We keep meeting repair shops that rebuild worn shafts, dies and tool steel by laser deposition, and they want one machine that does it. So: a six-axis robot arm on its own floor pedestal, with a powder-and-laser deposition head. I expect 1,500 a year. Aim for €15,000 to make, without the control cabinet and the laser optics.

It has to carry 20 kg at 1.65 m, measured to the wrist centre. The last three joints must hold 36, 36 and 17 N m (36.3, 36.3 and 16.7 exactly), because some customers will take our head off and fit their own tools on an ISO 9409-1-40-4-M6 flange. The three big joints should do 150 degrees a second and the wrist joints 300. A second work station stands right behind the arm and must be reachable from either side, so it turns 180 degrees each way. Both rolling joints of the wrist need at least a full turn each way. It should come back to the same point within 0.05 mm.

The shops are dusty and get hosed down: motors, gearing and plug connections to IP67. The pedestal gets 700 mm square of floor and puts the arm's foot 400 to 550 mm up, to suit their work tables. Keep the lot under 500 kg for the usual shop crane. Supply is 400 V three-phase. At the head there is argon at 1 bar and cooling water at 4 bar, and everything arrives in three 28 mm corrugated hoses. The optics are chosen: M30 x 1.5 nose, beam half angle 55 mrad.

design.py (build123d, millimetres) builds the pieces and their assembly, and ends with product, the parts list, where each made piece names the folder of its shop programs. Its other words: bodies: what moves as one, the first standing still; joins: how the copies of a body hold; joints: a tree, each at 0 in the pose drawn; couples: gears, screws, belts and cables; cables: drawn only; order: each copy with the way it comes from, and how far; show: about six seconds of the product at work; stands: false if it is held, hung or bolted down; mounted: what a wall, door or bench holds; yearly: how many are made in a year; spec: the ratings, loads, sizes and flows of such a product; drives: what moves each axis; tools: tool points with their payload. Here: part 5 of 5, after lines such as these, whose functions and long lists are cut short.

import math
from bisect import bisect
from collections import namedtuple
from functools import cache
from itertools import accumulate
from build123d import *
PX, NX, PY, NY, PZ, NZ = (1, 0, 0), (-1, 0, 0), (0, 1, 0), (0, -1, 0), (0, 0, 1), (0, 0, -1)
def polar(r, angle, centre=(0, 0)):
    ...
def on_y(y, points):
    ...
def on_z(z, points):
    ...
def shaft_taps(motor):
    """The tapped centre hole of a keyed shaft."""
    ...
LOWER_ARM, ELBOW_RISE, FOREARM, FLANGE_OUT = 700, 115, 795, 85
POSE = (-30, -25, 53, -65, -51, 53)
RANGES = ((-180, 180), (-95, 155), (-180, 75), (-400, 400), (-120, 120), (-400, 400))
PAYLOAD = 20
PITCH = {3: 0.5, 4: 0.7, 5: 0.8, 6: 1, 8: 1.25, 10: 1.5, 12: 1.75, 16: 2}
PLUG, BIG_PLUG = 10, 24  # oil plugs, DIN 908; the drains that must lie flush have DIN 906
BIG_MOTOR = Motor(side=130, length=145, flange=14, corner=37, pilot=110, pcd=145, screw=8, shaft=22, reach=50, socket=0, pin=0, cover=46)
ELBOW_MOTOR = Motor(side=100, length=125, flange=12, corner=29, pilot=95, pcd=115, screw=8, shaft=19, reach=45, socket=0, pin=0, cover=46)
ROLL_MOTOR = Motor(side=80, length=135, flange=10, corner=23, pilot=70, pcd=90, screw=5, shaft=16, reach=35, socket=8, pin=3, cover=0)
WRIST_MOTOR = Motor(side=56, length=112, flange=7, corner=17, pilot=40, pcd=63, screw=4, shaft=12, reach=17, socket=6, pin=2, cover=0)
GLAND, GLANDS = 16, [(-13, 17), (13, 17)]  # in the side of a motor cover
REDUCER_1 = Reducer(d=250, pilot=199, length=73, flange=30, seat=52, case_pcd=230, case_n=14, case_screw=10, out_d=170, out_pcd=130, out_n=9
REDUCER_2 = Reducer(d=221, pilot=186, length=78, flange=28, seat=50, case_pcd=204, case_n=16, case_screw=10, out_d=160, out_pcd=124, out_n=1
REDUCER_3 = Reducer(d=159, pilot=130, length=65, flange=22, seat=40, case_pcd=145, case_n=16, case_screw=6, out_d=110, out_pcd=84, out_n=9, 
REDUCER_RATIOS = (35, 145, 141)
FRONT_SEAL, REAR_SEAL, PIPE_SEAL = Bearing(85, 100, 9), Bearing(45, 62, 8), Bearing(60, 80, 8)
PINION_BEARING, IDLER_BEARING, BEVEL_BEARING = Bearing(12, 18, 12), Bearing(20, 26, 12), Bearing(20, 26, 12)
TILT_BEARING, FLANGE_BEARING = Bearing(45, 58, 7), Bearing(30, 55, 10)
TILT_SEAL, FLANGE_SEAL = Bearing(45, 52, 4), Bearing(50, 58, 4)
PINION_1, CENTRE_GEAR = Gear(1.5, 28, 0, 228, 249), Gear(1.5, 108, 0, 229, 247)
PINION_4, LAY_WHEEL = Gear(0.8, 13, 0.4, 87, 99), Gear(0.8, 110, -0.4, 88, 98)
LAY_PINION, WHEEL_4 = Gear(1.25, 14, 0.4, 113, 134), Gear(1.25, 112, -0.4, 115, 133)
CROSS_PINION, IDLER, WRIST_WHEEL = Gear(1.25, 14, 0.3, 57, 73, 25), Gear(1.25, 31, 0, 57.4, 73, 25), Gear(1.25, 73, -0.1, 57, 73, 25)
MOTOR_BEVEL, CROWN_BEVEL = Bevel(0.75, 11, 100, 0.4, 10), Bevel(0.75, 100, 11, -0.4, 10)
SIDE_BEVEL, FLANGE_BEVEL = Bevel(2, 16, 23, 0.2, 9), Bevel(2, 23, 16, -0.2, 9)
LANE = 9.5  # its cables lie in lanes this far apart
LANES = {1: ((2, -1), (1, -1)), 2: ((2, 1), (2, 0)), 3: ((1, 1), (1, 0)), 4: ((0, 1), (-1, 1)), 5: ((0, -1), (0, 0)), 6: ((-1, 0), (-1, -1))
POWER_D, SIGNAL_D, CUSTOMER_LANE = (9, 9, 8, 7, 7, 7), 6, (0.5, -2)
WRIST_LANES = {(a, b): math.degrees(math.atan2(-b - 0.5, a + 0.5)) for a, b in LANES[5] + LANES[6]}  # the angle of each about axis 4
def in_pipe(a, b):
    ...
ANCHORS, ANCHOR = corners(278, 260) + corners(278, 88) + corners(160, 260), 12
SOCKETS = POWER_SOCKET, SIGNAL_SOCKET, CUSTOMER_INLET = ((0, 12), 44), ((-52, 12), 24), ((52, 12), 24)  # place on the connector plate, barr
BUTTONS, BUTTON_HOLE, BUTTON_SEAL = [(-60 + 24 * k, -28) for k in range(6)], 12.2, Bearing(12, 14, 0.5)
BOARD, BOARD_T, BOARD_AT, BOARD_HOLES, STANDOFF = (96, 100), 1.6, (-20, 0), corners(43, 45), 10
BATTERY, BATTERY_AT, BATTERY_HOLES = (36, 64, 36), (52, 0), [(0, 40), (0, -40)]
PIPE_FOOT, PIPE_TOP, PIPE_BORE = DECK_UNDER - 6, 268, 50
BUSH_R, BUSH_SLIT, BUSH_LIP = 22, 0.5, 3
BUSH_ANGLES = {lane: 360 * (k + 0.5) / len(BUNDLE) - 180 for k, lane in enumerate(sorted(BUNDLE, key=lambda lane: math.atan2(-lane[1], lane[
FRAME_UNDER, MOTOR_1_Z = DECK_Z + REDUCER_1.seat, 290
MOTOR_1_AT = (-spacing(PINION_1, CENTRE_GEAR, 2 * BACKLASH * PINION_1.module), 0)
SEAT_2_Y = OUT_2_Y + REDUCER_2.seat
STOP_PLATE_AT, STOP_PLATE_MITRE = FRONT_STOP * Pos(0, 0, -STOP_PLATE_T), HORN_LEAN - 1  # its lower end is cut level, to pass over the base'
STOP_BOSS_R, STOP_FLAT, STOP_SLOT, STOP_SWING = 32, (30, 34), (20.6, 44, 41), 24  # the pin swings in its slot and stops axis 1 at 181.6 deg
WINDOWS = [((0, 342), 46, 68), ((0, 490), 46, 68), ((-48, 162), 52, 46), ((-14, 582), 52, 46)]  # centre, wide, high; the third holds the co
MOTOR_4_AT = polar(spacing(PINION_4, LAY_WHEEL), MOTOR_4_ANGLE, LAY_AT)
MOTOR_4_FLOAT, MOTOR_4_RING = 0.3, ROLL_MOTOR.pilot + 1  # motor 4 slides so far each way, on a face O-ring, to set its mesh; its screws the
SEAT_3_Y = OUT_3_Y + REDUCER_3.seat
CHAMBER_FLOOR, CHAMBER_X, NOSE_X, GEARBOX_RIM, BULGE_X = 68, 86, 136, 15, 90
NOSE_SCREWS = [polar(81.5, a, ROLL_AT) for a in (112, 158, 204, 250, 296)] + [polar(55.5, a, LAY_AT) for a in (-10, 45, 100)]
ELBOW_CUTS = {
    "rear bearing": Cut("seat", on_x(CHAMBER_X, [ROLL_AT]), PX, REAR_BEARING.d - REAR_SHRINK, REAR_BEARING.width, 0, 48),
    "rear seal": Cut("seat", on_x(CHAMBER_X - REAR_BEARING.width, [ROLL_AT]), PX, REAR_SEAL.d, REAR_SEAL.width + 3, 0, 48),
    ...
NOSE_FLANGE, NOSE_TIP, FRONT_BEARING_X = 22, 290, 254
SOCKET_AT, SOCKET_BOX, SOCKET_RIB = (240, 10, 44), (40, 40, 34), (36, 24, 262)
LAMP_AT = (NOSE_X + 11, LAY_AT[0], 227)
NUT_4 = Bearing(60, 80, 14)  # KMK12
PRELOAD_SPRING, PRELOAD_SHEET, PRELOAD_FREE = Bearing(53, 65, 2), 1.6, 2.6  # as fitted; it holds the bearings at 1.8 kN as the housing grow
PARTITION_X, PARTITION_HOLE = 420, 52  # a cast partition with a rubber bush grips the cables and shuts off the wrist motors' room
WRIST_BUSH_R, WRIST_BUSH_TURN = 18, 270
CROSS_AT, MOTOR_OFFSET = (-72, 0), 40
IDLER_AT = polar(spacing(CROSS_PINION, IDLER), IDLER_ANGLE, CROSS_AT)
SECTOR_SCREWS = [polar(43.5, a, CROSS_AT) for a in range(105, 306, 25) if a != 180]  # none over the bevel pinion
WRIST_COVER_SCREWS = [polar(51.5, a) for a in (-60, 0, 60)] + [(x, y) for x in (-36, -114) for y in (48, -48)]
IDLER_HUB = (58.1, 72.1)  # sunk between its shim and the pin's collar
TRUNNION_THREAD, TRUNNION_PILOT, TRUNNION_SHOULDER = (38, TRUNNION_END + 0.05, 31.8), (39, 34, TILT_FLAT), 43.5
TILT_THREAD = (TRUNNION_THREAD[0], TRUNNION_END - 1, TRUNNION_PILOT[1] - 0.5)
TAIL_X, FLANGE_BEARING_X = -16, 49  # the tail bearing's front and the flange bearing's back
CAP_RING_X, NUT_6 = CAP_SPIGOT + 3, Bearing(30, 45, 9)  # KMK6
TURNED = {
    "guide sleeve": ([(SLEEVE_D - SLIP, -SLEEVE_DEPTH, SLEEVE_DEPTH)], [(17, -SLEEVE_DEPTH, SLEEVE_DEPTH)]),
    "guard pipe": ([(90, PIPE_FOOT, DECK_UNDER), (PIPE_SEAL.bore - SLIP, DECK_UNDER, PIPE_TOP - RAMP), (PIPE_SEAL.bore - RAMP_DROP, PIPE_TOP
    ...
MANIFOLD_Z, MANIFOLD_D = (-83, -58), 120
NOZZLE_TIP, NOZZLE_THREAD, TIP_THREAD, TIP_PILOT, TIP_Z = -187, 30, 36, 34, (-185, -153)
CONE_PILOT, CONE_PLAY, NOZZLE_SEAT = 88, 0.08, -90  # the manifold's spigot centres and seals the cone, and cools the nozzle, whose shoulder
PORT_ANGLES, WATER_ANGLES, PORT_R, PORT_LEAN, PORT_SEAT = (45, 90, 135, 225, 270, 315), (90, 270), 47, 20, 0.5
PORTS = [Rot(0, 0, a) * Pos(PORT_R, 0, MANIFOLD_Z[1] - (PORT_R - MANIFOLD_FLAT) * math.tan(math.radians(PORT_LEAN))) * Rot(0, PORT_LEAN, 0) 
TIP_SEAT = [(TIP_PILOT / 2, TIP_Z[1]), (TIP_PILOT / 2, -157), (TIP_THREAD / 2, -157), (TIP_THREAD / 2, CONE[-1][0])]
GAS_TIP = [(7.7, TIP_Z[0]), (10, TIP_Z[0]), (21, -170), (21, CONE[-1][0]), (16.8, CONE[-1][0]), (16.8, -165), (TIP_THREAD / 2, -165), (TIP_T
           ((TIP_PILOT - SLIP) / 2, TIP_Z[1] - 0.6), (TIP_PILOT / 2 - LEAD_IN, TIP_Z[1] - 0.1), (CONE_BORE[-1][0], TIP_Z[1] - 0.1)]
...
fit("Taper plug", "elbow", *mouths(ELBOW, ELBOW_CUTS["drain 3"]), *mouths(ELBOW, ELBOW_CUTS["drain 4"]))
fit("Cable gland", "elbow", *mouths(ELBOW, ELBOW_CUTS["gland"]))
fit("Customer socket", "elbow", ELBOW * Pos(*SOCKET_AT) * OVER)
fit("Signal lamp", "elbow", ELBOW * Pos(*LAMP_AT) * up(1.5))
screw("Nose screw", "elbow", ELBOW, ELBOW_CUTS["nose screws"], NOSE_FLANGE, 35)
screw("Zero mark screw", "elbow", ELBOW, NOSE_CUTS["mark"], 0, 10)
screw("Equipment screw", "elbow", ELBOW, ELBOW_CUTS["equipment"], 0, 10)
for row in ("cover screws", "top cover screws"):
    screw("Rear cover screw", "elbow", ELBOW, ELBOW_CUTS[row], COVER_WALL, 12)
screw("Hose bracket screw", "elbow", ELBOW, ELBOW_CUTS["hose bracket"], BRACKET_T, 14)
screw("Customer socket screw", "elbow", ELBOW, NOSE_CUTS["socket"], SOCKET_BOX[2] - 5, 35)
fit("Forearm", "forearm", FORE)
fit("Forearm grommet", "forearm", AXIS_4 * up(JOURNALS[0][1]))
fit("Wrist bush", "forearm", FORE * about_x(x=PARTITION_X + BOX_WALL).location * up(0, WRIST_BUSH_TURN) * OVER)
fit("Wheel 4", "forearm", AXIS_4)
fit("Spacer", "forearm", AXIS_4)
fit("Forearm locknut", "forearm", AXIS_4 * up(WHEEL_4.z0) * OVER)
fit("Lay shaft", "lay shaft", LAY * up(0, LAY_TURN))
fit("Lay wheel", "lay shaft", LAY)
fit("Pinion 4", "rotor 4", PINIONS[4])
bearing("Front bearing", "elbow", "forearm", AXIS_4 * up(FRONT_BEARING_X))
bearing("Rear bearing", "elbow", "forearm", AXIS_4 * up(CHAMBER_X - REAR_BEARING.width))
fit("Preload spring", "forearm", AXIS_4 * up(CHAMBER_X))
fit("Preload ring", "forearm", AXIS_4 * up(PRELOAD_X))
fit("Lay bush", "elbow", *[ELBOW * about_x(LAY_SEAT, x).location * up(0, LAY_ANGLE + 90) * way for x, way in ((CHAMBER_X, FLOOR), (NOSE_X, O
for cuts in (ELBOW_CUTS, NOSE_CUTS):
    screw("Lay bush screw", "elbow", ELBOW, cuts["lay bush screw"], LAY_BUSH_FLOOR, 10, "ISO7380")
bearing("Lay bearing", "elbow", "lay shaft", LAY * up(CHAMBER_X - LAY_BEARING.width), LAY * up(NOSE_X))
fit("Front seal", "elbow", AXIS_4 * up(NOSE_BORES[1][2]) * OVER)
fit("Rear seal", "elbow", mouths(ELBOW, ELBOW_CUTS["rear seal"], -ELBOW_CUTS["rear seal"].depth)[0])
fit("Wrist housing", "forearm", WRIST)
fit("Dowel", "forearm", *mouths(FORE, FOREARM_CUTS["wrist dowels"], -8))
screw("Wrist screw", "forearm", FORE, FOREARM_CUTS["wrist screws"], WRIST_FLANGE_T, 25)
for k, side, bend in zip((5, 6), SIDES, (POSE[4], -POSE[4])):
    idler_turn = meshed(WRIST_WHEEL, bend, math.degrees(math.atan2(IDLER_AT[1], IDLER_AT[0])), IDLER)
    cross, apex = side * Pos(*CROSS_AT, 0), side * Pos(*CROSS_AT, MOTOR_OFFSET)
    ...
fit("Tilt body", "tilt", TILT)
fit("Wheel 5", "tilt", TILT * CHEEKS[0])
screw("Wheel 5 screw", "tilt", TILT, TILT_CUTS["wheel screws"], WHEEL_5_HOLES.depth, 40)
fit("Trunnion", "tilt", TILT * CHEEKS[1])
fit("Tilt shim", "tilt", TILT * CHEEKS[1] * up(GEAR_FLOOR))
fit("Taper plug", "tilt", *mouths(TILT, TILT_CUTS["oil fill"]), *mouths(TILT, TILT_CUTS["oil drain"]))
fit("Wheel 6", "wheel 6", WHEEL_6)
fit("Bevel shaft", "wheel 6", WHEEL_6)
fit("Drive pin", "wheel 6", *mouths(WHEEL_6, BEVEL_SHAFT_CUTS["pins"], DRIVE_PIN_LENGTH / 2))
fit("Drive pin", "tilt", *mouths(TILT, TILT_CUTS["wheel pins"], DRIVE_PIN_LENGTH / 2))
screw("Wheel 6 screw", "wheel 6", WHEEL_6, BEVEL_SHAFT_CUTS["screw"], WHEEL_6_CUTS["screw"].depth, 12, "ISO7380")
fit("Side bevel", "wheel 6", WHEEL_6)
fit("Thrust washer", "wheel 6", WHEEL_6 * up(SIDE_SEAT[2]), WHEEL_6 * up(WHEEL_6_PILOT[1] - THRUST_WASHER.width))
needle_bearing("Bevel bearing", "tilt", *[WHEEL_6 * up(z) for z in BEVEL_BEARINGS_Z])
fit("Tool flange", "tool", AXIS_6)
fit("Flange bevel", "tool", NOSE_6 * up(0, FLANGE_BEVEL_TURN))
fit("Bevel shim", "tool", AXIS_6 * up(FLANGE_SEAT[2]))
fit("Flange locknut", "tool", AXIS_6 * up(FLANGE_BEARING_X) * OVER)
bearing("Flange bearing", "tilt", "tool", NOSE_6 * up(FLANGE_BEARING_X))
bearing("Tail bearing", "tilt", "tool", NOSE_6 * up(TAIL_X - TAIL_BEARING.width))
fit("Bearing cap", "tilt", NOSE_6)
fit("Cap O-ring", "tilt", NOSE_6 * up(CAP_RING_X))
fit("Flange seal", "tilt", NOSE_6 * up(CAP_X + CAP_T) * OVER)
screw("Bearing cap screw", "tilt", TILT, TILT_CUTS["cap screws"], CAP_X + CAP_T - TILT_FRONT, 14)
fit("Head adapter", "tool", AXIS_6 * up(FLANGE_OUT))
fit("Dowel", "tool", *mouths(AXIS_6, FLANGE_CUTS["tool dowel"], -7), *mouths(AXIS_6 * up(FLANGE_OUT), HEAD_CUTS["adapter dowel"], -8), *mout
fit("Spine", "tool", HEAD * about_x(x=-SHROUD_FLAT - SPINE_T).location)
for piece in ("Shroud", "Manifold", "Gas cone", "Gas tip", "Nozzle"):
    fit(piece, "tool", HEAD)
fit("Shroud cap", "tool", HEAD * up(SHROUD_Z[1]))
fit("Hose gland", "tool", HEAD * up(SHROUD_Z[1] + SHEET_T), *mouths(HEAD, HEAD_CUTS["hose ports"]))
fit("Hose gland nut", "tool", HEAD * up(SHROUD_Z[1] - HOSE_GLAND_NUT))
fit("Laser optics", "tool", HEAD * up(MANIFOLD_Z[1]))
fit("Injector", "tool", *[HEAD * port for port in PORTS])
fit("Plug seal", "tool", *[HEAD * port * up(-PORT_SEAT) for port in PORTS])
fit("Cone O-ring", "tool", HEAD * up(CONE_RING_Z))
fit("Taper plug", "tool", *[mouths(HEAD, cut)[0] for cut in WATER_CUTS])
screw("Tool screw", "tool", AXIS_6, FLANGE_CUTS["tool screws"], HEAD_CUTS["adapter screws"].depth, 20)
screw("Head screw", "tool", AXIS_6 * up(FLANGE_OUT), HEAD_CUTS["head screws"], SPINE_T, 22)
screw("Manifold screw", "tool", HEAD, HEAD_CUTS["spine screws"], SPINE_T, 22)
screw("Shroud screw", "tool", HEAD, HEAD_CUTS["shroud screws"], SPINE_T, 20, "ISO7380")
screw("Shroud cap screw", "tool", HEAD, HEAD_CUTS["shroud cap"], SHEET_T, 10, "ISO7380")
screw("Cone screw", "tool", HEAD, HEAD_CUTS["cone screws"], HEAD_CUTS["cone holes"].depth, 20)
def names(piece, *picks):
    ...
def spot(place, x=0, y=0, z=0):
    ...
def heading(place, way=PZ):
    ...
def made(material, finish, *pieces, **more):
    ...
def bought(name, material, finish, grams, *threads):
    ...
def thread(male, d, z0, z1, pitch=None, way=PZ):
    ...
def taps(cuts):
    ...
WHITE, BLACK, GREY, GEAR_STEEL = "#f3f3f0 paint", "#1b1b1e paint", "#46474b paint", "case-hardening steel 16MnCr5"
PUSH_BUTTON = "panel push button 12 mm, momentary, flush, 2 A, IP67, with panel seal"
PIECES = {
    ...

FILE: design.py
    **made("alloy steel 42CrMo4", "blackened steel", "Stop pin"),
    **made("phosphor bronze", "bronze", "Bearing sleeve"),
    **made("steel C45", WHITE, "Tilt body", threads=[thread(False, *TILT_THREAD, way=NY)]),
    **made("steel C45", WHITE, "Bearing cap"),
    **made("alloy steel 42CrMo4", "steel", "Trunnion", threads=[thread(True, *TRUNNION_THREAD)]),
    **made("alloy steel 42CrMo4", "steel", "Idler stud"),
    **made("alloy steel 42CrMo4", "nickel", "Tool flange", threads=[thread(True, *TURNED["tool flange"][0][4])]),
    **made("aluminium 6061-T6", "aluminium", "Head adapter"),
    **made("aluminium 6061-T6", "aluminium", "Manifold", threads=[thread(False, NOZZLE_THREAD, NOZZLE_SEAT, MANIFOLD_Z[1])]),
    **made("aluminium 6061-T6", GREY, "Spine", "Shroud cap"),

    **made("aluminium 6063-T6", GREY, "Shroud"),
    **made("aluminium A356", "#262626 paint", "Gas cone", threads=[thread(False, TIP_THREAD, TIP_SEAT[3][1], TIP_SEAT[2][1])]),
    **made("copper", "copper", "Gas tip", threads=[thread(True, TIP_THREAD, GAS_TIP[6][1], GAS_TIP[8][1])]),
    **made("copper", "copper", "Nozzle", threads=[thread(True, NOZZLE_THREAD, NOZZLE[6][1], NOZZLE[8][1])]),
    **{piece: {"bought": f"{standard} M{d}x{length}", "finish": "blackened steel" if piece == "Zero mark screw" else "zinc steel"} for piece, (standard, d, length) in SCREWS.items()},
    "Foot washer": {"bought": "ISO7089 M16"},
    "Pinion washer": bought("heavy washer DIN 6340 M8, 8.4 x 23 x 4, hardened and tempered", "steel", "blackened steel", 11),
    "Drive pin": bought("slotted spring pin ISO 8752 4 x 8, heavy duty, 11.24 kN", "spring steel", "blackened steel", 0.5),
    "Dowel": {"bought": "ISO2338 6x16"},
    "Roll pinion pin": bought("slotted spring pin ISO 8752 3 x 16, heavy duty, 6.32 kN", "spring steel", "blackened steel", 0.5),
    "Wrist pinion pin": bought("slotted spring pin ISO 8752 2 x 12, heavy duty, 2.82 kN", "spring steel", "blackened steel", 0.2),
    "Cap O-ring": {"bought": f"ORING {pilot_ring(FLANGE_BEARING.d)}x2"},
    "Cone O-ring": {"bought": f"ORING {pilot_ring(CONE_PILOT)}x2"},
    "Preload spring": bought(f"bearing preload disc spring {PRELOAD_SPRING.d} x {PRELOAD_SPRING.bore} x {PRELOAD_SHEET}, free height {PRELOAD_FREE}, 1800 N at {PRELOAD_SPRING.width}", "spring steel", "blackened steel", 13),
    "Floor anchor": {**bought("wedge anchor bolt M12 with nut and washer", "steel", "zinc steel", 55), "hosted": True},
    "Plug seal": bought("bonded seal M10, 10.7 x 16 x 1.5, nitrile, 400 bar", "steel", "zinc steel", 1),
    "Screw seal": bought("bonded seal M3, 3.6 x 7.5 x 1, nitrile", "steel", "zinc steel", 0.2),
    "Idler shim": bought("shim ring 20 x 28 x 1, steel, DIN 988", "steel", "steel", 2.4),
    "Crown shim": bought("shim ring 17 x 24 x 0.5, steel, DIN 988", "steel", "steel", 0.9),
    "Bevel shim": bought("shim ring 20 x 28 x 0.5, steel, DIN 988", "steel", "steel", 1.2),
    "Tilt shim": bought("precision shim ring 45 x 49 x 0.5, steel, graded in steps of 0.01", "steel", "steel", 1.2),
    "Thrust washer": bought("bronze thrust washer 20 x 35 x 1, graded in steps of 0.01", "phosphor bronze", "bronze", 5.7),
    "Damper sleeve": bought("steel spacer sleeve 6.2 x 8 x 4.5", "steel", "zinc steel", 0.7),
    "Cable tie": bought("cable tie 7.6 x 370, screw eye M6, nylon, 540 N, drawn round a bundle of 35", "pa66", "black plastic", 5.14),
    "Forearm grommet": bought("rubber cable bush, bore 27, for a hole of 32", "rubber NBR", "black rubber", 6),
    "Earth lug": bought("bare ring terminal 4 mm2, M5", "copper, tinned", "tin", 1.5),
    "Oil plug": bought("screw plug DIN908 M10x1, steel, hexagon socket 5", "mild steel S235", "blackened steel", 7.3, thread(True, PLUG, -1.5, -8)),
    "Drain plug": bought("screw plug DIN908 M24x1.5, steel, hexagon socket 12", "mild steel S235", "blackened steel", 60, thread(True, BIG_PLUG, -2, -14)),
    "Drain plug seal": bought("bonded seal M24, 24.7 x 32 x 2, nitrile", "steel", "zinc steel", 4),
    "Taper plug": bought("taper screw plug DIN906 M10x1, hexagon socket 5, with thread sealant", "stainless steel 304", "stainless steel", 3.5, thread(True, PLUG, 0, -8)),
    "Pipe liner": bought("nylon cable bush with a rounded mouth, bore 46, for a pipe of 50", "pa66", "black plastic", 15),
    "Cable gland": bought("cable gland M16x1.5, IP68, for 5 to 9.5", "PA6", "black plastic", 7, thread(True, GLAND, 0, -6)),
    "Power socket": bought("keyed round power connector, crimp contacts, 9 of 25 A and 22 of 13 A, 500 V with earth, IP67, with panel gasket", "aluminium", "nickel", 165, *taps(socket_taps(POWER_SOCKET[1]))),
    "Signal socket": bought("keyed round signal connector, 12 contacts 5 A, IP67, with panel gasket", "aluminium", "nickel", 45, *taps(socket_taps(SIGNAL_SOCKET[1]))),
    "Customer socket": bought("surface connector housing with 12 contacts and cap, IP67", "aluminium", "#cdbfba paint", 120),
    "Brake release switch": bought(PUSH_BUTTON, "stainless steel 304", "stainless steel", 5, thread(True, 12, 0, -12, 0.75)),
    "Brake release button": bought(PUSH_BUTTON, "stainless steel 304", "stainless steel", 0.8),
    "Button nut": bought(PUSH_BUTTON, "nickel brass", "nickel", 1.1, thread(False, 12, -2, -5, 0.75)),
    "Button seal": bought(PUSH_BUTTON, "rubber NBR", "black rubber", 0.03),
    "Standoff": bought("hexagon standoff M3 x 10, female-female, 5.5 across flats, brass", "brass", "brass", 1.8, thread(False, 3, 0, STANDOFF, PITCH[3])),
    "Battery": bought("backup battery pack 3.6 V 17 Ah, primary cell with protection, lugs and lead", "ABS", "black plastic", 130, *taps(BATTERY_TAPS)),
    "Signal lamp": bought("LED signal lamp 24 V 0.5 W, yellow, M10x1", "PC", "#e4e2a8 plastic", 15, thread(True, PLUG, -1.5, -10)),
    "Hose guide": bought("nylon conduit bush M75x1.5 with a bell mouth, bore 63", "pa66", "black plastic", 35, thread(True, HOSE_GUIDE.d, 0, -HOSE_GUIDE.width)),
    "Hose guide nut": bought("conduit locknut M75x1.5, slotted", "steel", "blackened steel", 45, thread(False, GUIDE_NUT.bore, 0, GUIDE_NUT.width)),
    "Hose gland": bought("split strain relief gland M36x1.5 for corrugated hose 28, 300 N pull-out", "PA6", "black plastic", 9, thread(True, HOSE_GLAND, 0, -HOSE_GLAND_LONG)),
    "Hose gland nut": bought("gland locknut M36x1.5, 41 across flats", "nickel brass", "nickel", 19, thread(False, HOSE_GLAND, 0, HOSE_GLAND_NUT)),
    "Forearm locknut": bought("self-locking locknut KMK12, M60x2", "steel", "steel", 200, thread(False, NUT_4.bore, 0, NUT_4.width)),
    "Flange locknut": bought("self-locking locknut KMK6, M30x1.5", "steel", "steel", 55, thread(False, NUT_6.bore, 0, NUT_6.width)),
    "Injector": bought("push-in lance fitting M10x1 for tube 6, with sealing collar, 16 bar", "nickel brass", "chrome", 55, thread(True, PLUG, -PORT_SEAT, -9)),
    "Laser optics": bought("laser cladding optics, water-cooled: fibre socket, collimator, focusing lens of 200 for a half angle of 55 mrad, purged cover glass and four-way powder splitter, with a water feed and return for the nozzle", "aluminium", "#14161f paint", 2400, thread(True, NOZZLE_THREAD, 0, -11)),
}
for piece, gear, grams in (("Bevel pinion", MOTOR_BEVEL, 8), ("Crown wheel", CROWN_BEVEL, 210), ("Side bevel", SIDE_BEVEL, 39), ("Flange bevel", FLANGE_BEVEL, 118)):  # they come from a gear cutter as lapped pairs
    PIECES[piece] = bought(f"lapped bevel gear, case-hardened, module {gear.module}, {gear.teeth} teeth", "hardened steel, 60 HRC", "ground steel", grams)
for name, motor, rating, grams in (("Main motor", BIG_MOTOR, "400 V 2.8 kW, 10 N m", 11000), ("Elbow motor", ELBOW_MOTOR, "400 V 1.5 kW, 4 N m", 5600),
                                   ("Roll motor", ROLL_MOTOR, "400 V 0.6 kW, 1.5 N m", 3400), ("Wrist motor", WRIST_MOTOR, "400 V 0.4 kW, 1.2 N m", 1600)):
    unit = f"AC servo motor {rating}, flange {motor.side}, with fkm shaft seal for gear oil, spring brake 24 V, resolver and thermistor"
    PIECES[f"{name} stator"] = bought(unit, "aluminium", WHITE if motor.cover else BLACK, round(0.64 * grams), *taps(motor_taps(motor)))
    PIECES[f"{name} rotor"] = bought(unit, "steel", "ground steel", round(0.24 * grams), *taps(shaft_taps(motor)))
    PIECES[f"{name} brake"] = bought(unit, "steel", "blackened steel", round(0.1 * grams))
    PIECES[f"{name} resolver"] = bought(unit, "steel", "copper", round(0.02 * grams))
    PIECES[f"{name} O-ring"] = {"bought": f"ORING {MOTOR_4_RING if motor == ROLL_MOTOR else pilot_ring(motor.pilot)}x2"}
for k, reducer, rating, grams in ((1, REDUCER_1, "hollow, 1176 N m, tilting moment 3920 N m and 7840 at an emergency stop", 19500), (2, REDUCER_2, "1225 N m", 14500), (3, REDUCER_3, "412 N m", 6500)):
    unit = f"two-stage cycloidal reducer with main bearings and lip seal, {rating}, {REDUCER_RATIOS[k - 1]} to 1"
    PIECES[f"Reducer {k} case"] = bought(unit, "steel", "blackened steel", round(0.35 * grams))
    PIECES[f"Reducer {k} carrier"] = bought(unit, "steel", "ground steel", round(0.6 * grams), *taps(reducer_taps(reducer)))
    PIECES[f"Reducer {k} input"] = bought(unit, "steel", "ground steel", round(0.05 * grams))
    PIECES[f"Reducer {k} pilot O-ring"], PIECES[f"Reducer {k} face O-ring"] = ({"bought": f"ORING {bore}x2"} for bore in (pilot_ring(reducer.pilot), face_ring(reducer)))
for piece, size, grams in (("Pinion bearing", PINION_BEARING, 10), ("Idler bearing", IDLER_BEARING, 14), ("Bevel bearing", BEVEL_BEARING, 14)):
    unit = f"needle roller bush DIN 618, caged, {size.bore} x {size.d} x {size.width}"
    PIECES[f"{piece} cup"], PIECES[f"{piece} needles"] = (bought(unit, "bearing steel", "bright steel", round(share * grams, 1)) for share in (0.55, 0.45))
for piece, number in (("Lay bearing", 6001), ("Cross bearing", 6900), ("Tail bearing", 6001)):
    PIECES[f"{piece} outer ring"] = PIECES[f"{piece} inner ring"] = {"bought": f"BEARING {number}"}
for piece, unit, grams in (("Front bearing", "angular contact ball bearing 71916, 80 x 110 x 16, 28 kN", 370), ("Rear bearing", "angular contact ball bearing 71910, 50 x 72 x 12, 13 kN", 130),
                           ("Tilt bearing", "thin section ball bearing 61809, 45 x 58 x 7, radial, 6.6 kN", 40), ("Flange bearing", "crossed roller bearing 30 x 55 x 10, split outer ring, 8.36 kN", 120)):
    PIECES[f"{piece} outer ring"], PIECES[f"{piece} inner ring"] = (bought(unit, "bearing steel", "ground steel", round(share * grams)) for share in (0.59, 0.41))
for piece, seal, grams in (("Pipe seal", PIPE_SEAL, 38), ("Front seal", FRONT_SEAL, 42), ("Rear seal", REAR_SEAL, 25), ("Tilt seal", TILT_SEAL, 4), ("Flange seal", FLANGE_SEAL, 6)):
    PIECES[piece] = bought(f"rotary shaft seal {seal.bore} x {seal.d} x {seal.width}, type A, fkm", "rubber FKM", "black rubber", grams)

BODIES = {}
for piece, copies in COPIES.items():
    for k, (carrier, _) in enumerate(copies, 1):
        BODIES.setdefault(carrier, []).append(f"{piece}-{k}")

PRESSED = [  # wheel 4 and what sits on a motor's shaft are shrunk, not pressed
    ("Centre gear-1", "Reducer 1 input-1"), ("Pinion 1-1", "Main motor rotor-1"), ("Reducer 2 input-1", "Main motor rotor-2"), ("Reducer 3 input-1", "Elbow motor rotor-1"),
    ("Roll pinion pin-1", "Roll motor rotor-1"), ("Roll pinion pin-1", "Pinion 4-1"), ("Lay wheel-1", "Lay shaft-1"), ("Wheel 4-1", "Forearm-1"),
    *zip(names("Drive pin"), 3 * ["Bevel shaft-1"] + 2 * ["Tilt body-1"]), *zip(names("Drive pin"), 3 * ["Wheel 6-1"] + 2 * ["Wheel 5-1"]),
    ("Flange bearing inner ring-1", "Tool flange-1"), ("Tail bearing inner ring-1", "Tool flange-1"), ("Rear bearing outer ring-1", "Elbow housing-1"),
    ("Lay bearing inner ring-1", "Lay shaft-1"),  # the other rings of these four slide
    ("Harness bush-1", "Base-1"), ("Wrist bush-1", "Forearm-1"), ("Forearm grommet-1", "Forearm-1"), ("Pipe liner-1", "Guard pipe-1"), ("Pipe liner-2", "Guard pipe-1"), *zip(names("Damper sleeve"), names("Damper")),
    ("Dowel-6", "Head adapter-1"), ("Dowel-7", "Manifold-1"), ("Dowel-8", "Manifold-1"),
    ("Side bevel-1", "Bevel shaft-1"), ("Flange bevel-1", "Tool flange-1"),
    ("Pipe seal-1", "Frame-1"), ("Front seal-1", "Nose-1"), ("Rear seal-1", "Elbow housing-1"), ("Flange seal-1", "Bearing cap-1"),
    ("Dowel-1", "Elbow housing-1"), ("Dowel-2", "Elbow housing-1"), ("Dowel-3", "Forearm-1"), ("Dowel-4", "Forearm-1"), ("Dowel-5", "Tool flange-1"),
]
SEATED = [  # bearing, its number, housing, shaft
    ("Front bearing", 1, "Nose-1", "Forearm-1"), ("Tilt bearing", 1, "Wrist housing-1", "Wheel 5-1"), ("Tilt bearing", 2, "Wrist housing-1", "Trunnion-1"),
]
for k in (1, 2):
    PRESSED += [(f"Wrist pinion pin-{k}", f"Wrist motor rotor-{k}"), (f"Wrist pinion pin-{k}", f"Bevel pinion-{k}"), (f"Crown wheel-{k}", f"Cross shaft-{k}"), (f"Tilt seal-{k}", "Wrist housing-1"),
                (f"Bearing sleeve-{k}", f"Sector plate-{k}"), (f"Idler stud-{k}", f"Sector plate-{k}"),
                (f"Pinion bearing cup-{k}", f"Bearing sleeve-{k}"), (f"Idler bearing cup-{k}", f"Idler-{k}"), (f"Bevel bearing cup-{k}", "Trunnion-1")]
    SEATED.append(("Cross bearing", k, "Wrist housing-1", f"Cross shaft-{k}"))
for piece, k, housing, shaft in SEATED:
    PRESSED += [(f"{piece} outer ring-{k}", housing), (f"{piece} inner ring-{k}", shaft)]
WELDED = [("Pedestal shell-1", "Floor plate-1"), ("Pedestal top-1", "Pedestal shell-1"), ("Adapter plate-1", "Pedestal top-1")]  # MAG fillet welds


def hinge(name, on, moves, place, way=PZ, **more):
    return {"name": name, "type": "hinge", "on": on, "moves": moves, "at": spot(place), "axis": heading(place, way), **more}


def geared(follows, drive, follower, driver, ratio, **more):
    return {"follows": follows, "drive": drive, "ratio": ratio, "between": [follower, driver], **more}


LINKS = ("base", "frame", "lower arm", "elbow", "forearm", "tilt", "tool")
AXES = (BASE * up(FRAME_UNDER), AXIS_2 * up(SEAT_2_Y), AXIS_3 * up(SEAT_3_Y), AXIS_4 * up(FRONT_BEARING_X), SIDES[0], NOSE_6 * up(FLANGE_BEARING_X))
# The ranges are those of the bare arm; in the cell the controller also keeps the head off the pedestal and the hoses from winding up
JOINTS = [hinge(f"axis {k + 1}", LINKS[k], LINKS[k + 1], AXES[k], range=[end - POSE[k] for end in RANGES[k]]) for k in range(6)]
JOINTS += [hinge(f"rotor {k}", carrier, f"rotor {k}", place) for k, (_, _, carrier, place) in enumerate(MOTORS, 1)]
JOINTS += [hinge("centre gear", "frame", "centre gear", AXES[0]), hinge("lay shaft", "elbow", "lay shaft", LAY * up(CHAMBER_X)),
           hinge("wheel 6", "tilt", "wheel 6", SIDES[1] * up(MOTOR_OFFSET)),
           hinge("stop pin", "frame", "stop pin", COPIES["Stop pin"][0][1], PX, range=[-STOP_SWING, STOP_SWING], holds_by="load")]  # it hangs; the base's lug swings it aside, so that axis 1 makes its whole turn
JOINTS += [{**hinge(button, "base", button, place, NZ, range=[0, PANEL_PUSH_BUTTON_TRAVEL]), "type": "slide"} for button, place in COPIES["Brake release button"]]
COUPLES = [
    geared("centre gear", "axis 1", "Reducer 1 input-1", "Reducer 1 carrier-1", REDUCER_RATIOS[0], unit=True),
    geared("rotor 1", "centre gear", "Pinion 1-1", "Centre gear-1", CENTRE_GEAR.teeth / PINION_1.teeth),
    geared("rotor 2", "axis 2", "Reducer 2 input-1", "Reducer 2 carrier-1", -REDUCER_RATIOS[1], unit=True),
    geared("rotor 3", "axis 3", "Reducer 3 input-1", "Reducer 3 carrier-1", REDUCER_RATIOS[2], unit=True),
    geared("lay shaft", "axis 4", "Lay shaft-1", "Wheel 4-1", -WHEEL_4.teeth / LAY_PINION.teeth),
    geared("rotor 4", "lay shaft", "Pinion 4-1", "Lay wheel-1", -LAY_WHEEL.teeth / PINION_4.teeth),
    geared("wheel 6", "axis 6", "Side bevel-1", "Flange bevel-1", -FLANGE_BEVEL.teeth / SIDE_BEVEL.teeth),
]
for n, (k, side, wheel) in enumerate(((5, SIDES[0], "axis 5"), (6, SIDES[1], "wheel 6")), 1):
    JOINTS += [hinge(f"idler {k}", "forearm", f"idler {k}", side * Pos(*IDLER_AT, IDLER_HUB[0])), hinge(f"cross shaft {k}", "forearm", f"cross shaft {k}", side * Pos(*CROSS_AT, MOTOR_OFFSET))]
    COUPLES += [geared(f"idler {k}", wheel, f"Idler-{n}", f"Wheel {k}-1", -WRIST_WHEEL.teeth / IDLER.teeth),
                geared(f"cross shaft {k}", f"idler {k}", f"Cross shaft-{n}", f"Idler-{n}", -IDLER.teeth / CROSS_PINION.teeth),
                geared(f"rotor {k}", f"cross shaft {k}", f"Bevel pinion-{n}", f"Crown wheel-{n}", CROWN_BEVEL.teeth / MOTOR_BEVEL.teeth)]
MOTOR_NUMBERS = (1, 2, 1, 1, 1, 2)
# N m rated and peak, degrees a second. The teeth limit axes 5 and 6; wheel 5 holds its own 36.3 N m and 16/23 of the 16.7 on axis 6, or 47.9
RATINGS = ((980, 2450, 175), (1225, 2800, 175), (410, 1000, 175), (90, 200, 360), (50, 80, 360), (17, 35, 500))
DRIVES = [{"joint": f"axis {k}", "by": [f"{motor[0]} stator-{n}", f"{motor[0]} rotor-{n}"], "rated": rated, "peak": peak, "speed": speed, "brake": True, **({"with": "axis 5"} if k == 6 else {})}
          for k, (motor, n, (rated, peak, speed)) in enumerate(zip(MOTORS, MOTOR_NUMBERS, RATINGS), 1)]


# Order of assembly
def put(copies, place=None, way=PZ, travel=60):
    copies = [copies] if isinstance(copies, str) else copies
    return {"put": copies, **({"from": heading(place, way), "travel": travel} if place is not None else {})}


def drive_in(piece, *picks, travel=None):
    """Screws, plugs and pins go in along their own axes, those that stand alike in one step."""
    ways = {}
    for name in names(piece, *picks):
        place = COPIES[piece][int(name.rpartition("-")[2]) - 1][1]
        ways.setdefault(tuple(round(v, 3) + 0 for v in heading(place)), (place, []))[1].append(name)
    return [put(copies, place, PZ, travel or SCREWS[piece][2] + 2) for place, copies in ways.values()]


def bench(name, steps, place, way, travel):
    """A group that is built aside and then put on."""
    return [{"group": name, "steps": steps}, put(f"@{name}", place, way, travel)]


def rings(piece, k=1):
    return [f"{piece} outer ring-{k}", f"{piece} inner ring-{k}"]


def cup(piece, k):
    return [f"{piece} cup-{k}", f"{piece} needles-{k}"]


def mount_reducer(k, place, travel):
    parts = [f"Reducer {k} {part}-1" for part in ("case", "carrier", "input")[:2 + (k == 1)]]
    return [*bench(f"reducer {k}", [put(parts), put(f"Reducer {k} pilot O-ring-1", place), put(f"Reducer {k} face O-ring-1", place, NZ), *[put("Centre gear-1", place)] * (k == 1)], place, NZ, travel),
            *drive_in(f"Case {k} screw")]


def some(count, k):
    return range(count * (k - 1) + 1, count * k + 1)


def mount_motor(axis, pinion=None):
    (name, motor, _, place), n = MOTORS[axis - 1], MOTOR_NUMBERS[axis - 1]
    steps = [put([f"{name} {part}-{n}" for part in ("stator", "rotor", "brake", "resolver")]), put(f"{name} O-ring-{n}", place)] + ([put(pinion, place)] if pinion else [])
    if motor.pin:  # it is pressed in across the shaft, which lies in a vee, so the motor's bearings bear nothing
        steps += drive_in(name.replace("motor", "pinion pin"), n, travel=20)
    else:
        steps += [put("Pinion washer-1", place)] * (axis == 1) + drive_in(f"Shaft {axis} screw")
    steps = bench(f"motor {axis}", steps, place, NZ, 120) + drive_in(f"{name} screw", *some(4, n))
    if motor.cover:
        size = "Motor" if motor == BIG_MOTOR else "Elbow motor"
        steps += [put(f"{size} gasket-{n}", place, NZ), put(f"{size} cover-{n}", place, NZ), *drive_in("Motor cover screw", *some(4, axis)), *drive_in("Cable gland", *some(2, axis), travel=12)]
    return steps


def gear_train(k):
    side = SIDES[k - 1]
    return [*bench(f"cross shaft {k}", [put(f"Sector plate-{k}"), put([f"Idler stud-{k}", f"Bearing sleeve-{k}"], side, NZ), put(cup("Pinion bearing", k), side), put(f"Cross shaft-{k}", side),
                                        put(f"Crown shim-{k}", side, NZ), put(f"Crown wheel-{k}", side, NZ), put(rings("Cross bearing", k), side, NZ)], side, PZ, 80),
            *drive_in("Sector screw", *some(len(SECTOR_SCREWS), k)),
            *bench(f"idler {k}", [put(f"Idler-{k}"), put(cup("Idler bearing", k), side), put(f"Eccentric pin-{k}", side), put(f"Idler shim-{k}", side, NZ)], side, PZ, 30), *drive_in("Eccentric screw", k)]


def dampers(*picks):
    return [*drive_in("Damper", *picks, travel=30), *drive_in("Damper sleeve", *picks, travel=20), *drive_in("Damper screw", *picks, travel=25)]


def close_cheek(k):
    return [put(f"Wrist gasket-{k}", SIDES[k - 1]), put(f"Wrist cover-{k}", SIDES[k - 1]), *drive_in("Wrist cover screw", *some(len(WRIST_COVER_SCREWS), k))]

OIL_SEALS, PORT_SEALS = ([k for k, (carrier, _) in enumerate(COPIES["Plug seal"], 1) if (carrier == "tool") == on_head] for on_head in (False, True))
# The nose, the wrist and wheel 5 go on with flange sealant. The harness is drawn in from the frame down, before the wrist goes on; its bushes are then laid round it and pushed home.
# Its crimped contacts pass the motors' glands and then latch in their plugs. Cables are no step here
ORDER = [
    put("Floor plate-1"), put("Pedestal shell-1", FLOOR), put("Pedestal top-1", FLOOR), put("Adapter plate-1", FLOOR),
    *[{"put": [name for name, (x, y) in zip(names("Floor anchor"), ANCHORS) if x * side > 0], "path": [[0, 0, 25], [300 * side, 0, 0]]} for side in (1, -1)], put(names("Guide sleeve"), FLOOR),
    *bench("foot", [
        put("Base-1"),
        *bench("turntable", [put("Frame-1"), put("Pipe seal-1", FRAME, NZ, 90), *mount_reducer(1, FRAME, 90),
                             put("Stop pin-1", FRAME, NZ), *drive_in("Stop pin screw")], BASE, PZ, 80),
        *drive_in("Carrier 1 screw"), put("Pipe gasket-1", BASE, NZ, 120), put("Guard pipe-1", BASE, NZ, 290), *drive_in("Guard pipe screw"), put("Pipe liner-1", BASE), put("Pipe liner-2", BASE, NZ, 130),
        put("Bottom cover-1", BOTTOM_AT), *drive_in("Bottom cover screw")], BASE, PZ, 60),
    put(names("Foot washer"), BASE, PZ, 20), *drive_in("Foot bolt"),
    *mount_motor(1, "Pinion 1-1"), put("Cable guard-1", FRAME, PY, 120), *drive_in("Cable guard screw"),
    *mount_reducer(2, AXIS_2, 100), *mount_motor(2, "Reducer 2 input-1"),
    put("Stop plate-1", FRAME * STOP_PLATE_AT), *drive_in("Stop plate screw"), put("Lower arm-1", LOWER, NY), *drive_in("Carrier 2 screw"),
    *bench("upper arm", [
        put("Elbow housing-1"), put("Rear seal-1", AXIS_4, PZ, 90), put(rings("Rear bearing"), AXIS_4, PZ, 80), put("Lay bush-1", LAY, PZ, 80), *drive_in("Lay bush screw", 1, travel=80), put(names("Dowel", 1, 2), LAY), *dampers(3, 4),
        *bench("lay shaft", [put("Lay shaft-1"), put("Lay wheel-1", LAY, NZ), put(rings("Lay bearing", 1), LAY, NZ)], LAY, PZ, 80),
        *bench("forearm", [put("Forearm-1"), *bench("nose", [put("Nose-1"), put("Front seal-1", AXIS_4, NZ, 160), put(rings("Front bearing"), AXIS_4, NZ, 150), put("Lay bush-2", LAY, NZ),
                                                             *drive_in("Lay bush screw", 2, travel=30), put(rings("Lay bearing", 2), LAY, NZ)], AXIS_4, NZ, 250),
                           put("Spacer-1", AXIS_4, NZ, 210), put("Wheel 4-1", AXIS_4, NZ, 90), put("Forearm locknut-1", AXIS_4, NZ, 70), put("Preload ring-1", AXIS_4, NZ), put("Preload spring-1", AXIS_4, NZ)], AXIS_4, PZ, 100),
        *[{"put": [name], "path": [heading(ELBOW, (37, 0, 0)), heading(ELBOW, (0, 2 * y, 2 * (z - ELBOW_RISE)))]} for name, (y, z) in zip(names("Nose screw"), NOSE_SCREWS)],
        *mount_reducer(3, AXIS_3, 120), *mount_motor(4, "Pinion 4-1"), *mount_motor(3, "Reducer 3 input-1")], ELBOW, PY, 60),
    *drive_in("Carrier 3 screw"), *dampers(1, 2), put(names("Dowel", 3, 4), FORE, PX), put("Forearm grommet-1", FORE, NX), put("Wrist bush-1", FORE, PX, 240),
    *bench("wrist", [
        put("Wrist housing-1"), *mount_motor(5, "Bevel pinion-1"), *mount_motor(6, "Bevel pinion-2"),
        *[step for k in (1, 2) for step in (put(f"Tilt seal-{k}", SIDES[k - 1]), *gear_train(k))],
        *bench("tilt body", [put("Tilt body-1"), put(names("Drive pin", 4, 5), SIDES[0])], WRIST, PX, 120),
        *bench("wheel 5", [put("Wheel 5-1"), put(rings("Tilt bearing", 1), SIDES[0], NZ)], SIDES[0], PZ, 60), *drive_in("Wheel 5 screw"),
        *bench("trunnion", [put("Trunnion-1"), put("Tilt shim-1", SIDES[1], NZ), put(rings("Tilt bearing", 2), SIDES[1], NZ),
                            put(cup("Bevel bearing", 1), SIDES[1], NZ), put(cup("Bevel bearing", 2), SIDES[1]), put("Thrust washer-2", SIDES[1]), put("Bevel shaft-1", SIDES[1]),
                            put("Thrust washer-1", SIDES[1], NZ), put("Side bevel-1", SIDES[1], NZ), put(names("Drive pin", 1, 2, 3), SIDES[1])], SIDES[1], PZ, 80),
        put("Wheel 6-1", SIDES[1]), *drive_in("Wheel 6 screw"),
        *bench("flange", [put("Tool flange-1"), *bench("cap", [put("Bearing cap-1"), put("Flange seal-1", NOSE_6), put("Cap O-ring-1", NOSE_6, NZ)], NOSE_6, NZ, 110), put(rings("Flange bearing"), NOSE_6, NZ, 90),
                          put("Flange locknut-1", NOSE_6, NZ, 80), put("Bevel shim-1", NOSE_6, NZ), put("Flange bevel-1", NOSE_6, NZ), put(rings("Tail bearing"), NOSE_6, NZ)], NOSE_6, PZ, 100),
        *drive_in("Bearing cap screw"), *drive_in("Taper plug", 4, 5, travel=14), *close_cheek(1), *close_cheek(2)], WRIST, PX, 100),
    *[{"put": names("Wrist screw", *some(3, k)), "path": [heading(WRIST, (27, 0, 0)), heading(WRIST, (0, 0, out))]} for k, out in ((1, 60), (2, -60))],
    *drive_in("Plug seal", *OIL_SEALS, travel=12), *drive_in("Oil plug", travel=12), *drive_in("Cable gland", 7, travel=12),
    *drive_in("Drain plug seal", travel=12), *drive_in("Drain plug", travel=16), *drive_in("Taper plug", 1, 2, 3, travel=14), *drive_in("Equipment screw"), put("Harness bush-1", BASE, NX, 280),
    {"put": names("Cable tie"), "in_place": "tied"}, *drive_in("Cable tie screw"),
    put("Earth lug-1", BASE, PZ, 130), *drive_in("Earth screw"),
    put("Connector gasket-1", PANEL_AT),
    *bench("connector plate", [put("Connector plate-1"), put(["Power socket-1", *names("Signal socket")], PANEL_AT, NZ), put(names("Screw seal")[:12], PANEL_AT), *drive_in("Socket screw"),
                               put(names("Button seal"), PANEL_AT), put(names("Brake release switch") + names("Brake release button"), PANEL_AT), put(names("Button nut"), PANEL_AT, NZ)], PANEL_AT, PZ, 60),
    *drive_in("Connector plate screw"), put("Button guard-1", PANEL_AT), *drive_in("Button guard screw"), put("Hatch gasket-1", BASE),
    *bench("hatch", [put("Hatch-1"), put([*names("Standoff"), "Battery-1"], BASE, NZ), put(names("Screw seal")[12:], BASE), *drive_in("Standoff screw"),
                     put("Measurement board-1", BASE, NZ), *drive_in("Board screw")], BASE, PZ, 60),
    *drive_in("Hatch screw"), put("Customer socket-1", ELBOW, NZ, 20), *drive_in("Customer socket screw"), put("Signal lamp-1", ELBOW), *drive_in("Zero mark screw"),
    put("Rear cover-1", ELBOW, NX, 220), *drive_in("Rear cover screw"),
    put("Hose bracket-1", ELBOW, NY), *drive_in("Hose bracket screw"), put("Hose guide-1", ELBOW, PX), put("Hose guide nut-1", ELBOW, NX),
    put("Dowel-5", AXIS_6), put("Head adapter-1", AXIS_6), *drive_in("Tool screw", travel=30), put("Dowel-6", AXIS_6),
    *bench("head", [
        put("Spine-1"),
        *bench("nozzle", [put("Manifold-1"), put(names("Dowel", 7, 8), HEAD, NX), *drive_in("Taper plug", 6, 7, travel=14), put("Cone O-ring-1", HEAD, NZ), put("Nozzle-1", HEAD, NZ), put("Gas cone-1", HEAD, NZ, 120),
                          *drive_in("Cone screw"), put("Gas tip-1", HEAD, NZ), put("Laser optics-1", HEAD), *drive_in("Plug seal", *PORT_SEALS, travel=12), *drive_in("Injector", travel=15)], HEAD, PX, 80),
        *drive_in("Manifold screw"), put("Shroud-1", HEAD, PZ, 320), *drive_in("Shroud screw"), *drive_in("Hose gland", 2, 3, travel=20),
        *bench("shroud cap", [put("Shroud cap-1"), put("Hose gland-1", HEAD), put("Hose gland nut-1", HEAD, NZ)], HEAD, PZ, 60), *drive_in("Shroud cap screw")], HEAD, PX, 40),
    *drive_in("Head screw"),
]


def cable(d, *way, finish="black rubber", bend=3.3):
    """A cable along straight runs between corners (body, place, x, y, z), bent at each to so many diameters."""
    spots, through = [(place * Pos(*at)).position for _, place, *at in way], []
    runs = [b - a for a, b in zip(spots, spots[1:])]
    needs = [0, *(bend * d * math.tan(math.radians(a.get_angle(b)) / 2) + 1 for a, b in zip(runs, runs[1:])), 0]
    for k, run in enumerate(runs):
        along, share = run.normalized(), min(1, run.length / (needs[k] + needs[k + 1] + 1e-9))
        ends = [(way[k][0], spots[k] + along * needs[k] * share), (way[k + 1][0], spots[k + 1] - along * needs[k + 1] * share)]
        for carrier, at in ends[:1] if (ends[1][1] - ends[0][1]).length < 3 else ends:
            through.append([carrier, [round(v, 1) for v in at], [round(v, 4) for v in along]])
    return {"d": d, "finish": finish, "through": through}


# Supply, all from the controller cabinet, which holds the fuses and whose stop chains open two motor contactors and drop the brake rail:
# - motor phases: six inverters, 400 V; peak 22 A (axes 1, 2) and 12 A (3) on the power socket's 25 A contacts, 5 A (4) and 4 A (5, 6) on its 13 A ones; one power cable a motor, with its earth
# - earth: power socket to a screw of its own in the base, and with each power cable to its motor and link
# - brake rail: 24 V 3 A; a contact of the power socket and a pair in the power cable for each brake; each release button feeds one brake past the cabinet's relay
# - measurement: 24 V 0.2 A and the serial link; signal socket to the measurement board, which has its own fuse and excites and reads each resolver and thermistor through its resolver cable,
#   four twisted pairs in a screen; the screens end on the board, and reach the hatch through its standoffs
# - backup: 3.6 V from the battery to the board's exciters, receivers and processor, which go on reading the resolvers and counting turns
# - customer: 24 V 2 A; second signal socket to the socket under the nose and on to the lamp
RESOLVER_PLUGS = [(x, y) for x in (41, 33) for y in (-26.5, 0, 26.5)]  # on the board
LINK_PLUG, BATTERY_PLUG = (-40, -20), (-40, 20)


def in_lane(middle, offset):
    """One cable of a bundle: it keeps its lane from mitre to mitre."""
    spots = [(place * Pos(*at)).position for _, place, *at in middle]
    runs = [(end - start).normalized() for start, end in zip(spots, spots[1:])]
    offset, way = Vector(offset), []
    for (carrier, *_), at, before, after in zip(middle[1:], spots[1:], runs, runs[1:] + runs[-1:]):
        offset -= before * offset.dot(before + after) / before.dot(before + after)
        way.append((carrier, FLOOR, *(at + offset)))
    return way


# From the pipe back to the bulkhead the bundle lies loose round the barrel, so that the turn of axis 1 spreads over 0.8 m of torsion cable, 225 degrees a metre
LOOP = [("base", BASE, 0, 0, PIPE_FOOT), *[("base", BASE, *at) for at in on_z(54, [(0, 0), polar(108, -80), polar(120, -22), polar(120, 32), polar(120, 86), polar(112, 130), (-120, 0)])]]


def up_the_pipe(a, b):
    x, y = in_pipe(a, b)
    through_bush = [("base", BUSH_AT, *polar(BUSH_R, BUSH_ANGLES[a, b]), z) for z in (-30, 30)]
    return [*through_bush, *in_lane(LOOP, heading(BASE, (x, y, 0)))[::-1], ("base", BASE, x, y, 124), ("frame", FRAME, x, y, 250)]


def through_tie(k, way):
    return [(*TIES[k], 0, way * y, 0) for y in (-16, 16)]


# The middle of the bundle. It crosses axis 2 on the axis, where it only bends, and hangs round the elbow's drum with slack for all of axis 3
OUTLET_X, OUTLET_Z = WINDOWS[3][0]
TRUNK = [("frame", FRAME, *in_pipe(0, 0), 250), ("frame", FRAME, *in_pipe(0, 0), 295.2), through_tie(0, -1)[1], ("frame", FRAME, 4, -170, 286), ("frame", FRAME, 130, -172, 395), ("lower arm", LOWER, 15, -172, 10),
         *through_tie(1, 1), ("lower arm", LOWER, 0, -166, 190), ("lower arm", LOWER, 0, -110, 275), *through_tie(2, -1), ("lower arm", LOWER, OUTLET_X, -112, OUTLET_Z), ("lower arm", LOWER, OUTLET_X, -46, OUTLET_Z),
         *[("elbow", ELBOW, *at) for at in on_y(-46, [polar(120, -72), polar(128, -98), polar(165, -126), polar(178, -146)])], (*TIES[3], 0, -48, 0), through_tie(3, 1)[1]]


def up_the_arm(a, b):
    return in_lane(TRUNK, heading(FRAME, (b * LANE, a * LANE, 0)))


# In the forearm the four cables of motors 5 and 6 lie in a coil of eight turns, which winds and unwinds with axis 4: its 400 degrees spread over the 1.8 m from the elbow's tie
# to the wrist bush, 220 degrees a metre. Past the bush a loop lets their plugs come 40 out of the forearm's mouth. Corners are x, radius, degrees from the cable's lane
COIL = [(132, 19, 100), *[(152 + 7 * k, 34, 180 + 90 * k) for k in range(33)], (391, 22, WRIST_BUSH_TURN - 40)]
THROUGH_WRIST_BUSH = [(PARTITION_X + x, WRIST_BUSH_R, WRIST_BUSH_TURN) for x in (-18, 38)]
SERVICE_LOOP = [(476, 34, 335), (480, 41, 50), (489, 40, 140), (496, 39, 240)]


def to_motor(axis, kind, a, b):
    """The last runs of a power cable (kind 0) or resolver cable (1)."""
    _, motor, carrier, place = MOTORS[axis - 1]
    (x, y, z), u, v = motor_plugs(motor)[kind], (a + 0.5) * LANE, b * LANE
    end = [(carrier, place, x, motor.side / 2 + 52, z) if motor.cover else (carrier, place, x, y, z - (26 if axis == 4 else 10)), (carrier, place, x, y, z)]
    if axis == 1:
        return [("frame", FRAME, *in_pipe(a, b), 322), ("frame", FRAME, -20 - 15 * kind, 110, 325), ("frame", FRAME, MOTOR_1_AT[0] - x, 128, 385)] + end
    if axis == 2:
        return [("frame", FRAME, *in_pipe(a, b), 322), ("frame", FRAME, v, 75, 322), ("frame", FRAME, v, 190 + 10 * kind, 245), ("frame", FRAME, 60 + v, 235 + 10 * kind, 275)] + end
    if axis == 3:
        return up_the_arm(a, b) + [("elbow", ELBOW, -108, 75, -52 + v), ("elbow", ELBOW, -102, 130, -x)] + end
    if axis == 4:
        return up_the_arm(a, b) + [("elbow", ELBOW, -121, 70 - x, -40), ("elbow", ELBOW, -121, MOTOR_4_AT[0] - x, 30)] + end
    v += LANE / 2
    return up_the_arm(a, b) + [("elbow", ELBOW, -110 + v, 52 + u, -45), ("elbow", ELBOW, -105 + v, 30 + u, 60), ("elbow", ELBOW, -80 + v, u, ELBOW_RISE - v), ("elbow", ELBOW, 88, u, ELBOW_RISE - v),
                               *[("forearm", FORE, along, *polar(r, WRIST_LANES[a, b] + angle)) for along, r, angle in COIL + THROUGH_WRIST_BUSH + SERVICE_LOOP]] + end


CABLES = []
for axis, (power, resolver) in LANES.items():
    pin = polar(11, 60 * axis, POWER_SOCKET[0])
    starts = ([("base", PANEL_AT, *pin, -19), ("base", PANEL_AT, *pin, -40), ("base", BASE, -350, (power[0] - 0.5) * LANE, 48 - power[1] * LANE)],
              [("base", BOARD_PLACE, *RESOLVER_PLUGS[axis - 1], BOARD_T), ("base", BOARD_PLACE, *RESOLVER_PLUGS[axis - 1], 56)])
    for kind, (d, lane) in enumerate(((POWER_D[axis - 1], power), (SIGNAL_D, resolver))):
        CABLES.append(cable(d, *starts[kind], *up_the_pipe(*lane), *to_motor(axis, kind, *lane)))
for k, (x, y) in enumerate(BUTTONS):  # a pair to each release button
    pin = polar(14, 210 + 24 * k, POWER_SOCKET[0])
    CABLES.append(cable(3, ("base", PANEL_AT, x, y, -16), ("base", PANEL_AT, x, y, -34), ("base", PANEL_AT, *pin, -34), ("base", PANEL_AT, *pin, -19)))
WALL_GLAND = ELBOW_CUTS["gland"].at[0][1:]
CABLES += [
    cable(3, ("base", PANEL_AT, *POWER_SOCKET[0], -19), ("base", PANEL_AT, *POWER_SOCKET[0], -32), ("base", EARTH_LUG, 34, 0, 2.4), ("base", EARTH_LUG, 11, 0, 2.4), finish="#9bb52e plastic"),  # earth
    cable(5, ("base", PANEL_AT, *SIGNAL_SOCKET[0], -19), ("base", PANEL_AT, *SIGNAL_SOCKET[0], -38), ("base", BOARD_PLACE, *LINK_PLUG, 42), ("base", BOARD_PLACE, *LINK_PLUG, BOARD_T)),
    cable(3, ("base", BATTERY_PLACE, -BATTERY[0] / 2, 13, 30), ("base", BOARD_PLACE, 0, 13, 22), ("base", BOARD_PLACE, *BATTERY_PLUG, 22), ("base", BOARD_PLACE, *BATTERY_PLUG, BOARD_T)),
    cable(SIGNAL_D, ("base", PANEL_AT, *CUSTOMER_INLET[0], -19), ("base", PANEL_AT, *CUSTOMER_INLET[0], -60), *up_the_pipe(*CUSTOMER_LANE), *up_the_arm(1, -1),
          ("elbow", ELBOW, -108, 46, -62), ("elbow", ELBOW, -40, *WALL_GLAND), ("elbow", ELBOW, 104, *WALL_GLAND), ("elbow", ELBOW, 190, SOCKET_AT[1], 24), ("elbow", ELBOW, SOCKET_AT[0] - SOCKET_BOX[0] / 2, SOCKET_AT[1], 24)),
    cable(4, ("elbow", ELBOW, LAMP_AT[0], LAMP_AT[1] + 7, LAMP_AT[2] + 10), ("elbow", ELBOW, LAMP_AT[0], LAMP_AT[1] + 22, LAMP_AT[2] + 10), ("elbow", ELBOW, 172, 92, 210), ("elbow", ELBOW, 170, 104, 110),
          ("elbow", ELBOW, 150, 84, 0), ("elbow", ELBOW, 190, SOCKET_AT[1] + 10, 16), ("elbow", ELBOW, SOCKET_AT[0] - SOCKET_BOX[0] / 2, SOCKET_AT[1] + 10, 16), finish="grey rubber"),
]
# Process hoses: over the floor, up to the elbow and on to the head. They plug into the optics: the second carries the fibre, the others powder, gas and coolant.
# Only the head's glands hold them. They slide through the guide on the elbow; the bight on the floor pays out 0.7 m, of which the wrist's whole swing takes 0.45, and their hanging weight, about 20 N, takes the slack back.
HOSE_ENDS = [[crest, (-92, 0, z), (-16, 0, z)] for z, crest in zip(HOSE_PORTS, ((-165, 12, 436), (-190, 42, 403)))]
HOSE_ENDS.insert(1, [(-200, 125, 432), (-105, 60, 506), (0, 0, 508), (0, 0, 397)])
HOSES = []
for k, (angle, (u, v), end) in enumerate(zip((180, 60, 300), ((-19, 0), (0, 26), (19, 0)), HOSE_ENDS)):
    floor = [(-1080, 720 + 60 * k), (-285, 540 + 50 * k), (150, 560 + 40 * k), (322 + 29 * k, 400 + 14 * k), (322 + 29 * k, -330 + 40 * k)]
    hanging = [((310, 341, 385)[k], 270 + v, 335), (262 + u, 330 + v, 565), (187 + u, 330 + v, 940)]
    (y, z), (wide, high) = polar(17, angle, HOSE_EYE), polar(18, angle)
    HOSES.append([*[("base", FLOOR, *at, HOSE_D / 2) for at in floor], *[("base", FLOOR, *at) for at in hanging],
                  *[("elbow", ELBOW, *at) for at in ((-125 - v, u - 125, -90), (-125 - v, y, 105 + high), (10 - high / 2, y, z), (148 - wide - high / 2, y, z))], *[("tool", HEAD, *at) for at in end]])
CABLES += [cable(HOSE_D, *way) for way in HOSES]


def strap(carrier, run, share):
    """A tie round the three hoses, part of the way along one of their runs."""
    lines = [[(place * Pos(*at)).position for _, place, *at in way[run:run + 2]] for way in HOSES]
    along = lines[1][1] - lines[1][0]
    spots = [a + (b - a) * (lines[1][0] + along * share - a).dot(along) / (b - a).dot(along) for a, b in lines]
    sides = [[(other - at).normalized() for other in spots if other is not at] for at in spots]
    loop = [at - (a + b) * (HOSE_D / 2 + 2) / a.cross(b).length for at, (a, b) in zip(spots, sides)]
    lock = loop[0] + sides[0][1] * ((spots[0] + spots[2]) / 2 - loop[0]).dot(sides[0][1])
    return cable(4, *[(carrier, FLOOR, *at) for at in (lock - sides[0][1], *loop, lock + sides[0][1])], finish="grey rubber", bend=4)


CABLES += [strap(*where) for where in (("base", 6, 0.4), ("base", 6, 0.95), ("elbow", 7, 0.58))]
for port, angle in zip(PORTS, PORT_ANGLES):  # a powder or water tube from the optics to each injector
    turn = HEAD * Rot(0, 0, angle)
    CABLES.append(cable(6, ("tool", HEAD * port, 0, 0, 68), ("tool", HEAD * port, 0, 0, 98), ("tool", turn, 77, 0, 58), ("tool", turn, 39, 0, 84), ("tool", turn, 39, 0, 200), ("tool", turn, 29, 0, 260), finish="#2c3345 rubber"))
# On the optics' front: the lead of the cover glass monitor, the purge tube of the glass, and the leads of two temperature sensors
for d, finish, angle, way in ((4, "#8c7d2e rubber", 12, [(34, 0, OPTICS_SOCKET_Z), (53, 0, OPTICS_SOCKET_Z), (48, 9, 40)]),
                              (5, "#3d2a40 rubber", -22, [(22, 17, -45), (41, 32, -45), (44, 14, 0), (40, -14, 48)]),
                              (3, "grey rubber", -2, [(22, -17, -45), (35, -27, -45), (42, -30, 28), (52, -8, 62)]),
                              (3, "#2c3345 rubber", 28, [(28, 15, -4), (42, 36, -4), (40, 34, 40)])):
    CABLES.append(cable(d, *[("tool", HEAD, *at) for at in (*way, *[(*polar(r, angle), z) for r, z in ((39, 90), (39, 200), (29, 260))])], finish=finish))

product = {
    "name": "Six-axis industrial robot arm with laser deposition head",
    "yearly": 1500,
    "pieces": PIECES,
    "bodies": BODIES,
    "joins": [[a, b, "press"] for a, b in PRESSED] + [[a, b, "weld"] for a, b in WELDED],
    "joints": JOINTS,
    "couples": COUPLES,
    "drives": DRIVES,
    "tools": [{"on": "Tool flange-1", "at": spot(TOOL, FLANGE_OUT), "payload_kg": PAYLOAD}],
    "cables": CABLES,
    "order": ORDER,
    "show": [
        {"move": {"axis 1": -85, "axis 2": 5, "axis 3": 19, "axis 4": 65, "axis 5": -1, "axis 6": -53}, "seconds": 1.1},
        {"move": {"axis 1": 24, "axis 2": 15, "axis 3": 8, "axis 4": 47, "axis 5": -1, "axis 6": -42}, "seconds": 1.3},
        {"move": {"axis 1": 52, "axis 4": 83, "axis 6": -64}, "seconds": 1},
        {"move": {"axis 1": 38, "axis 2": 33, "axis 3": -9, "axis 4": 65, "axis 5": -21, "axis 6": -53}, "seconds": 1},
        {"move": {"axis 1": 98, "axis 2": 5, "axis 3": 3, "axis 4": 65, "axis 5": 1, "axis 6": -53}, "seconds": 1},
        {"move": {f"axis {k}": 0 for k in range(1, 7)}, "seconds": 1.2},
    ],
    "stands": False,
    "mounted": ["Floor plate-1", *names("Floor anchor")],
    "spec": {
        "grams": 272000 + 150000 + 7000,
        "ip": 67,  # of the connector box, the gear chambers and the motors; the cable way is open as far as the forearm's partition, and drains there and under the barrel, as the cup round reducer 1 does by its scuppers
        "volts": 400,
        "loads": [{"joint": f"axis {k}", "newton_metres": torque} for k, torque in ((4, 36.3), (5, 36.3), (6, 16.7))],
        "flows": [{"of": "argon", "bar": 1, "in": spot(HEAD * PORTS[0], z=66), "out": spot(HEAD, 7.3, 0, TIP_Z[0] + 1), "bore": 1},
                  {"of": "water", "bar": 4, "in": spot(HEAD * PORTS[1], z=66), "out": spot(HEAD * PORTS[4], z=66), "bore": 3}],
    },
}
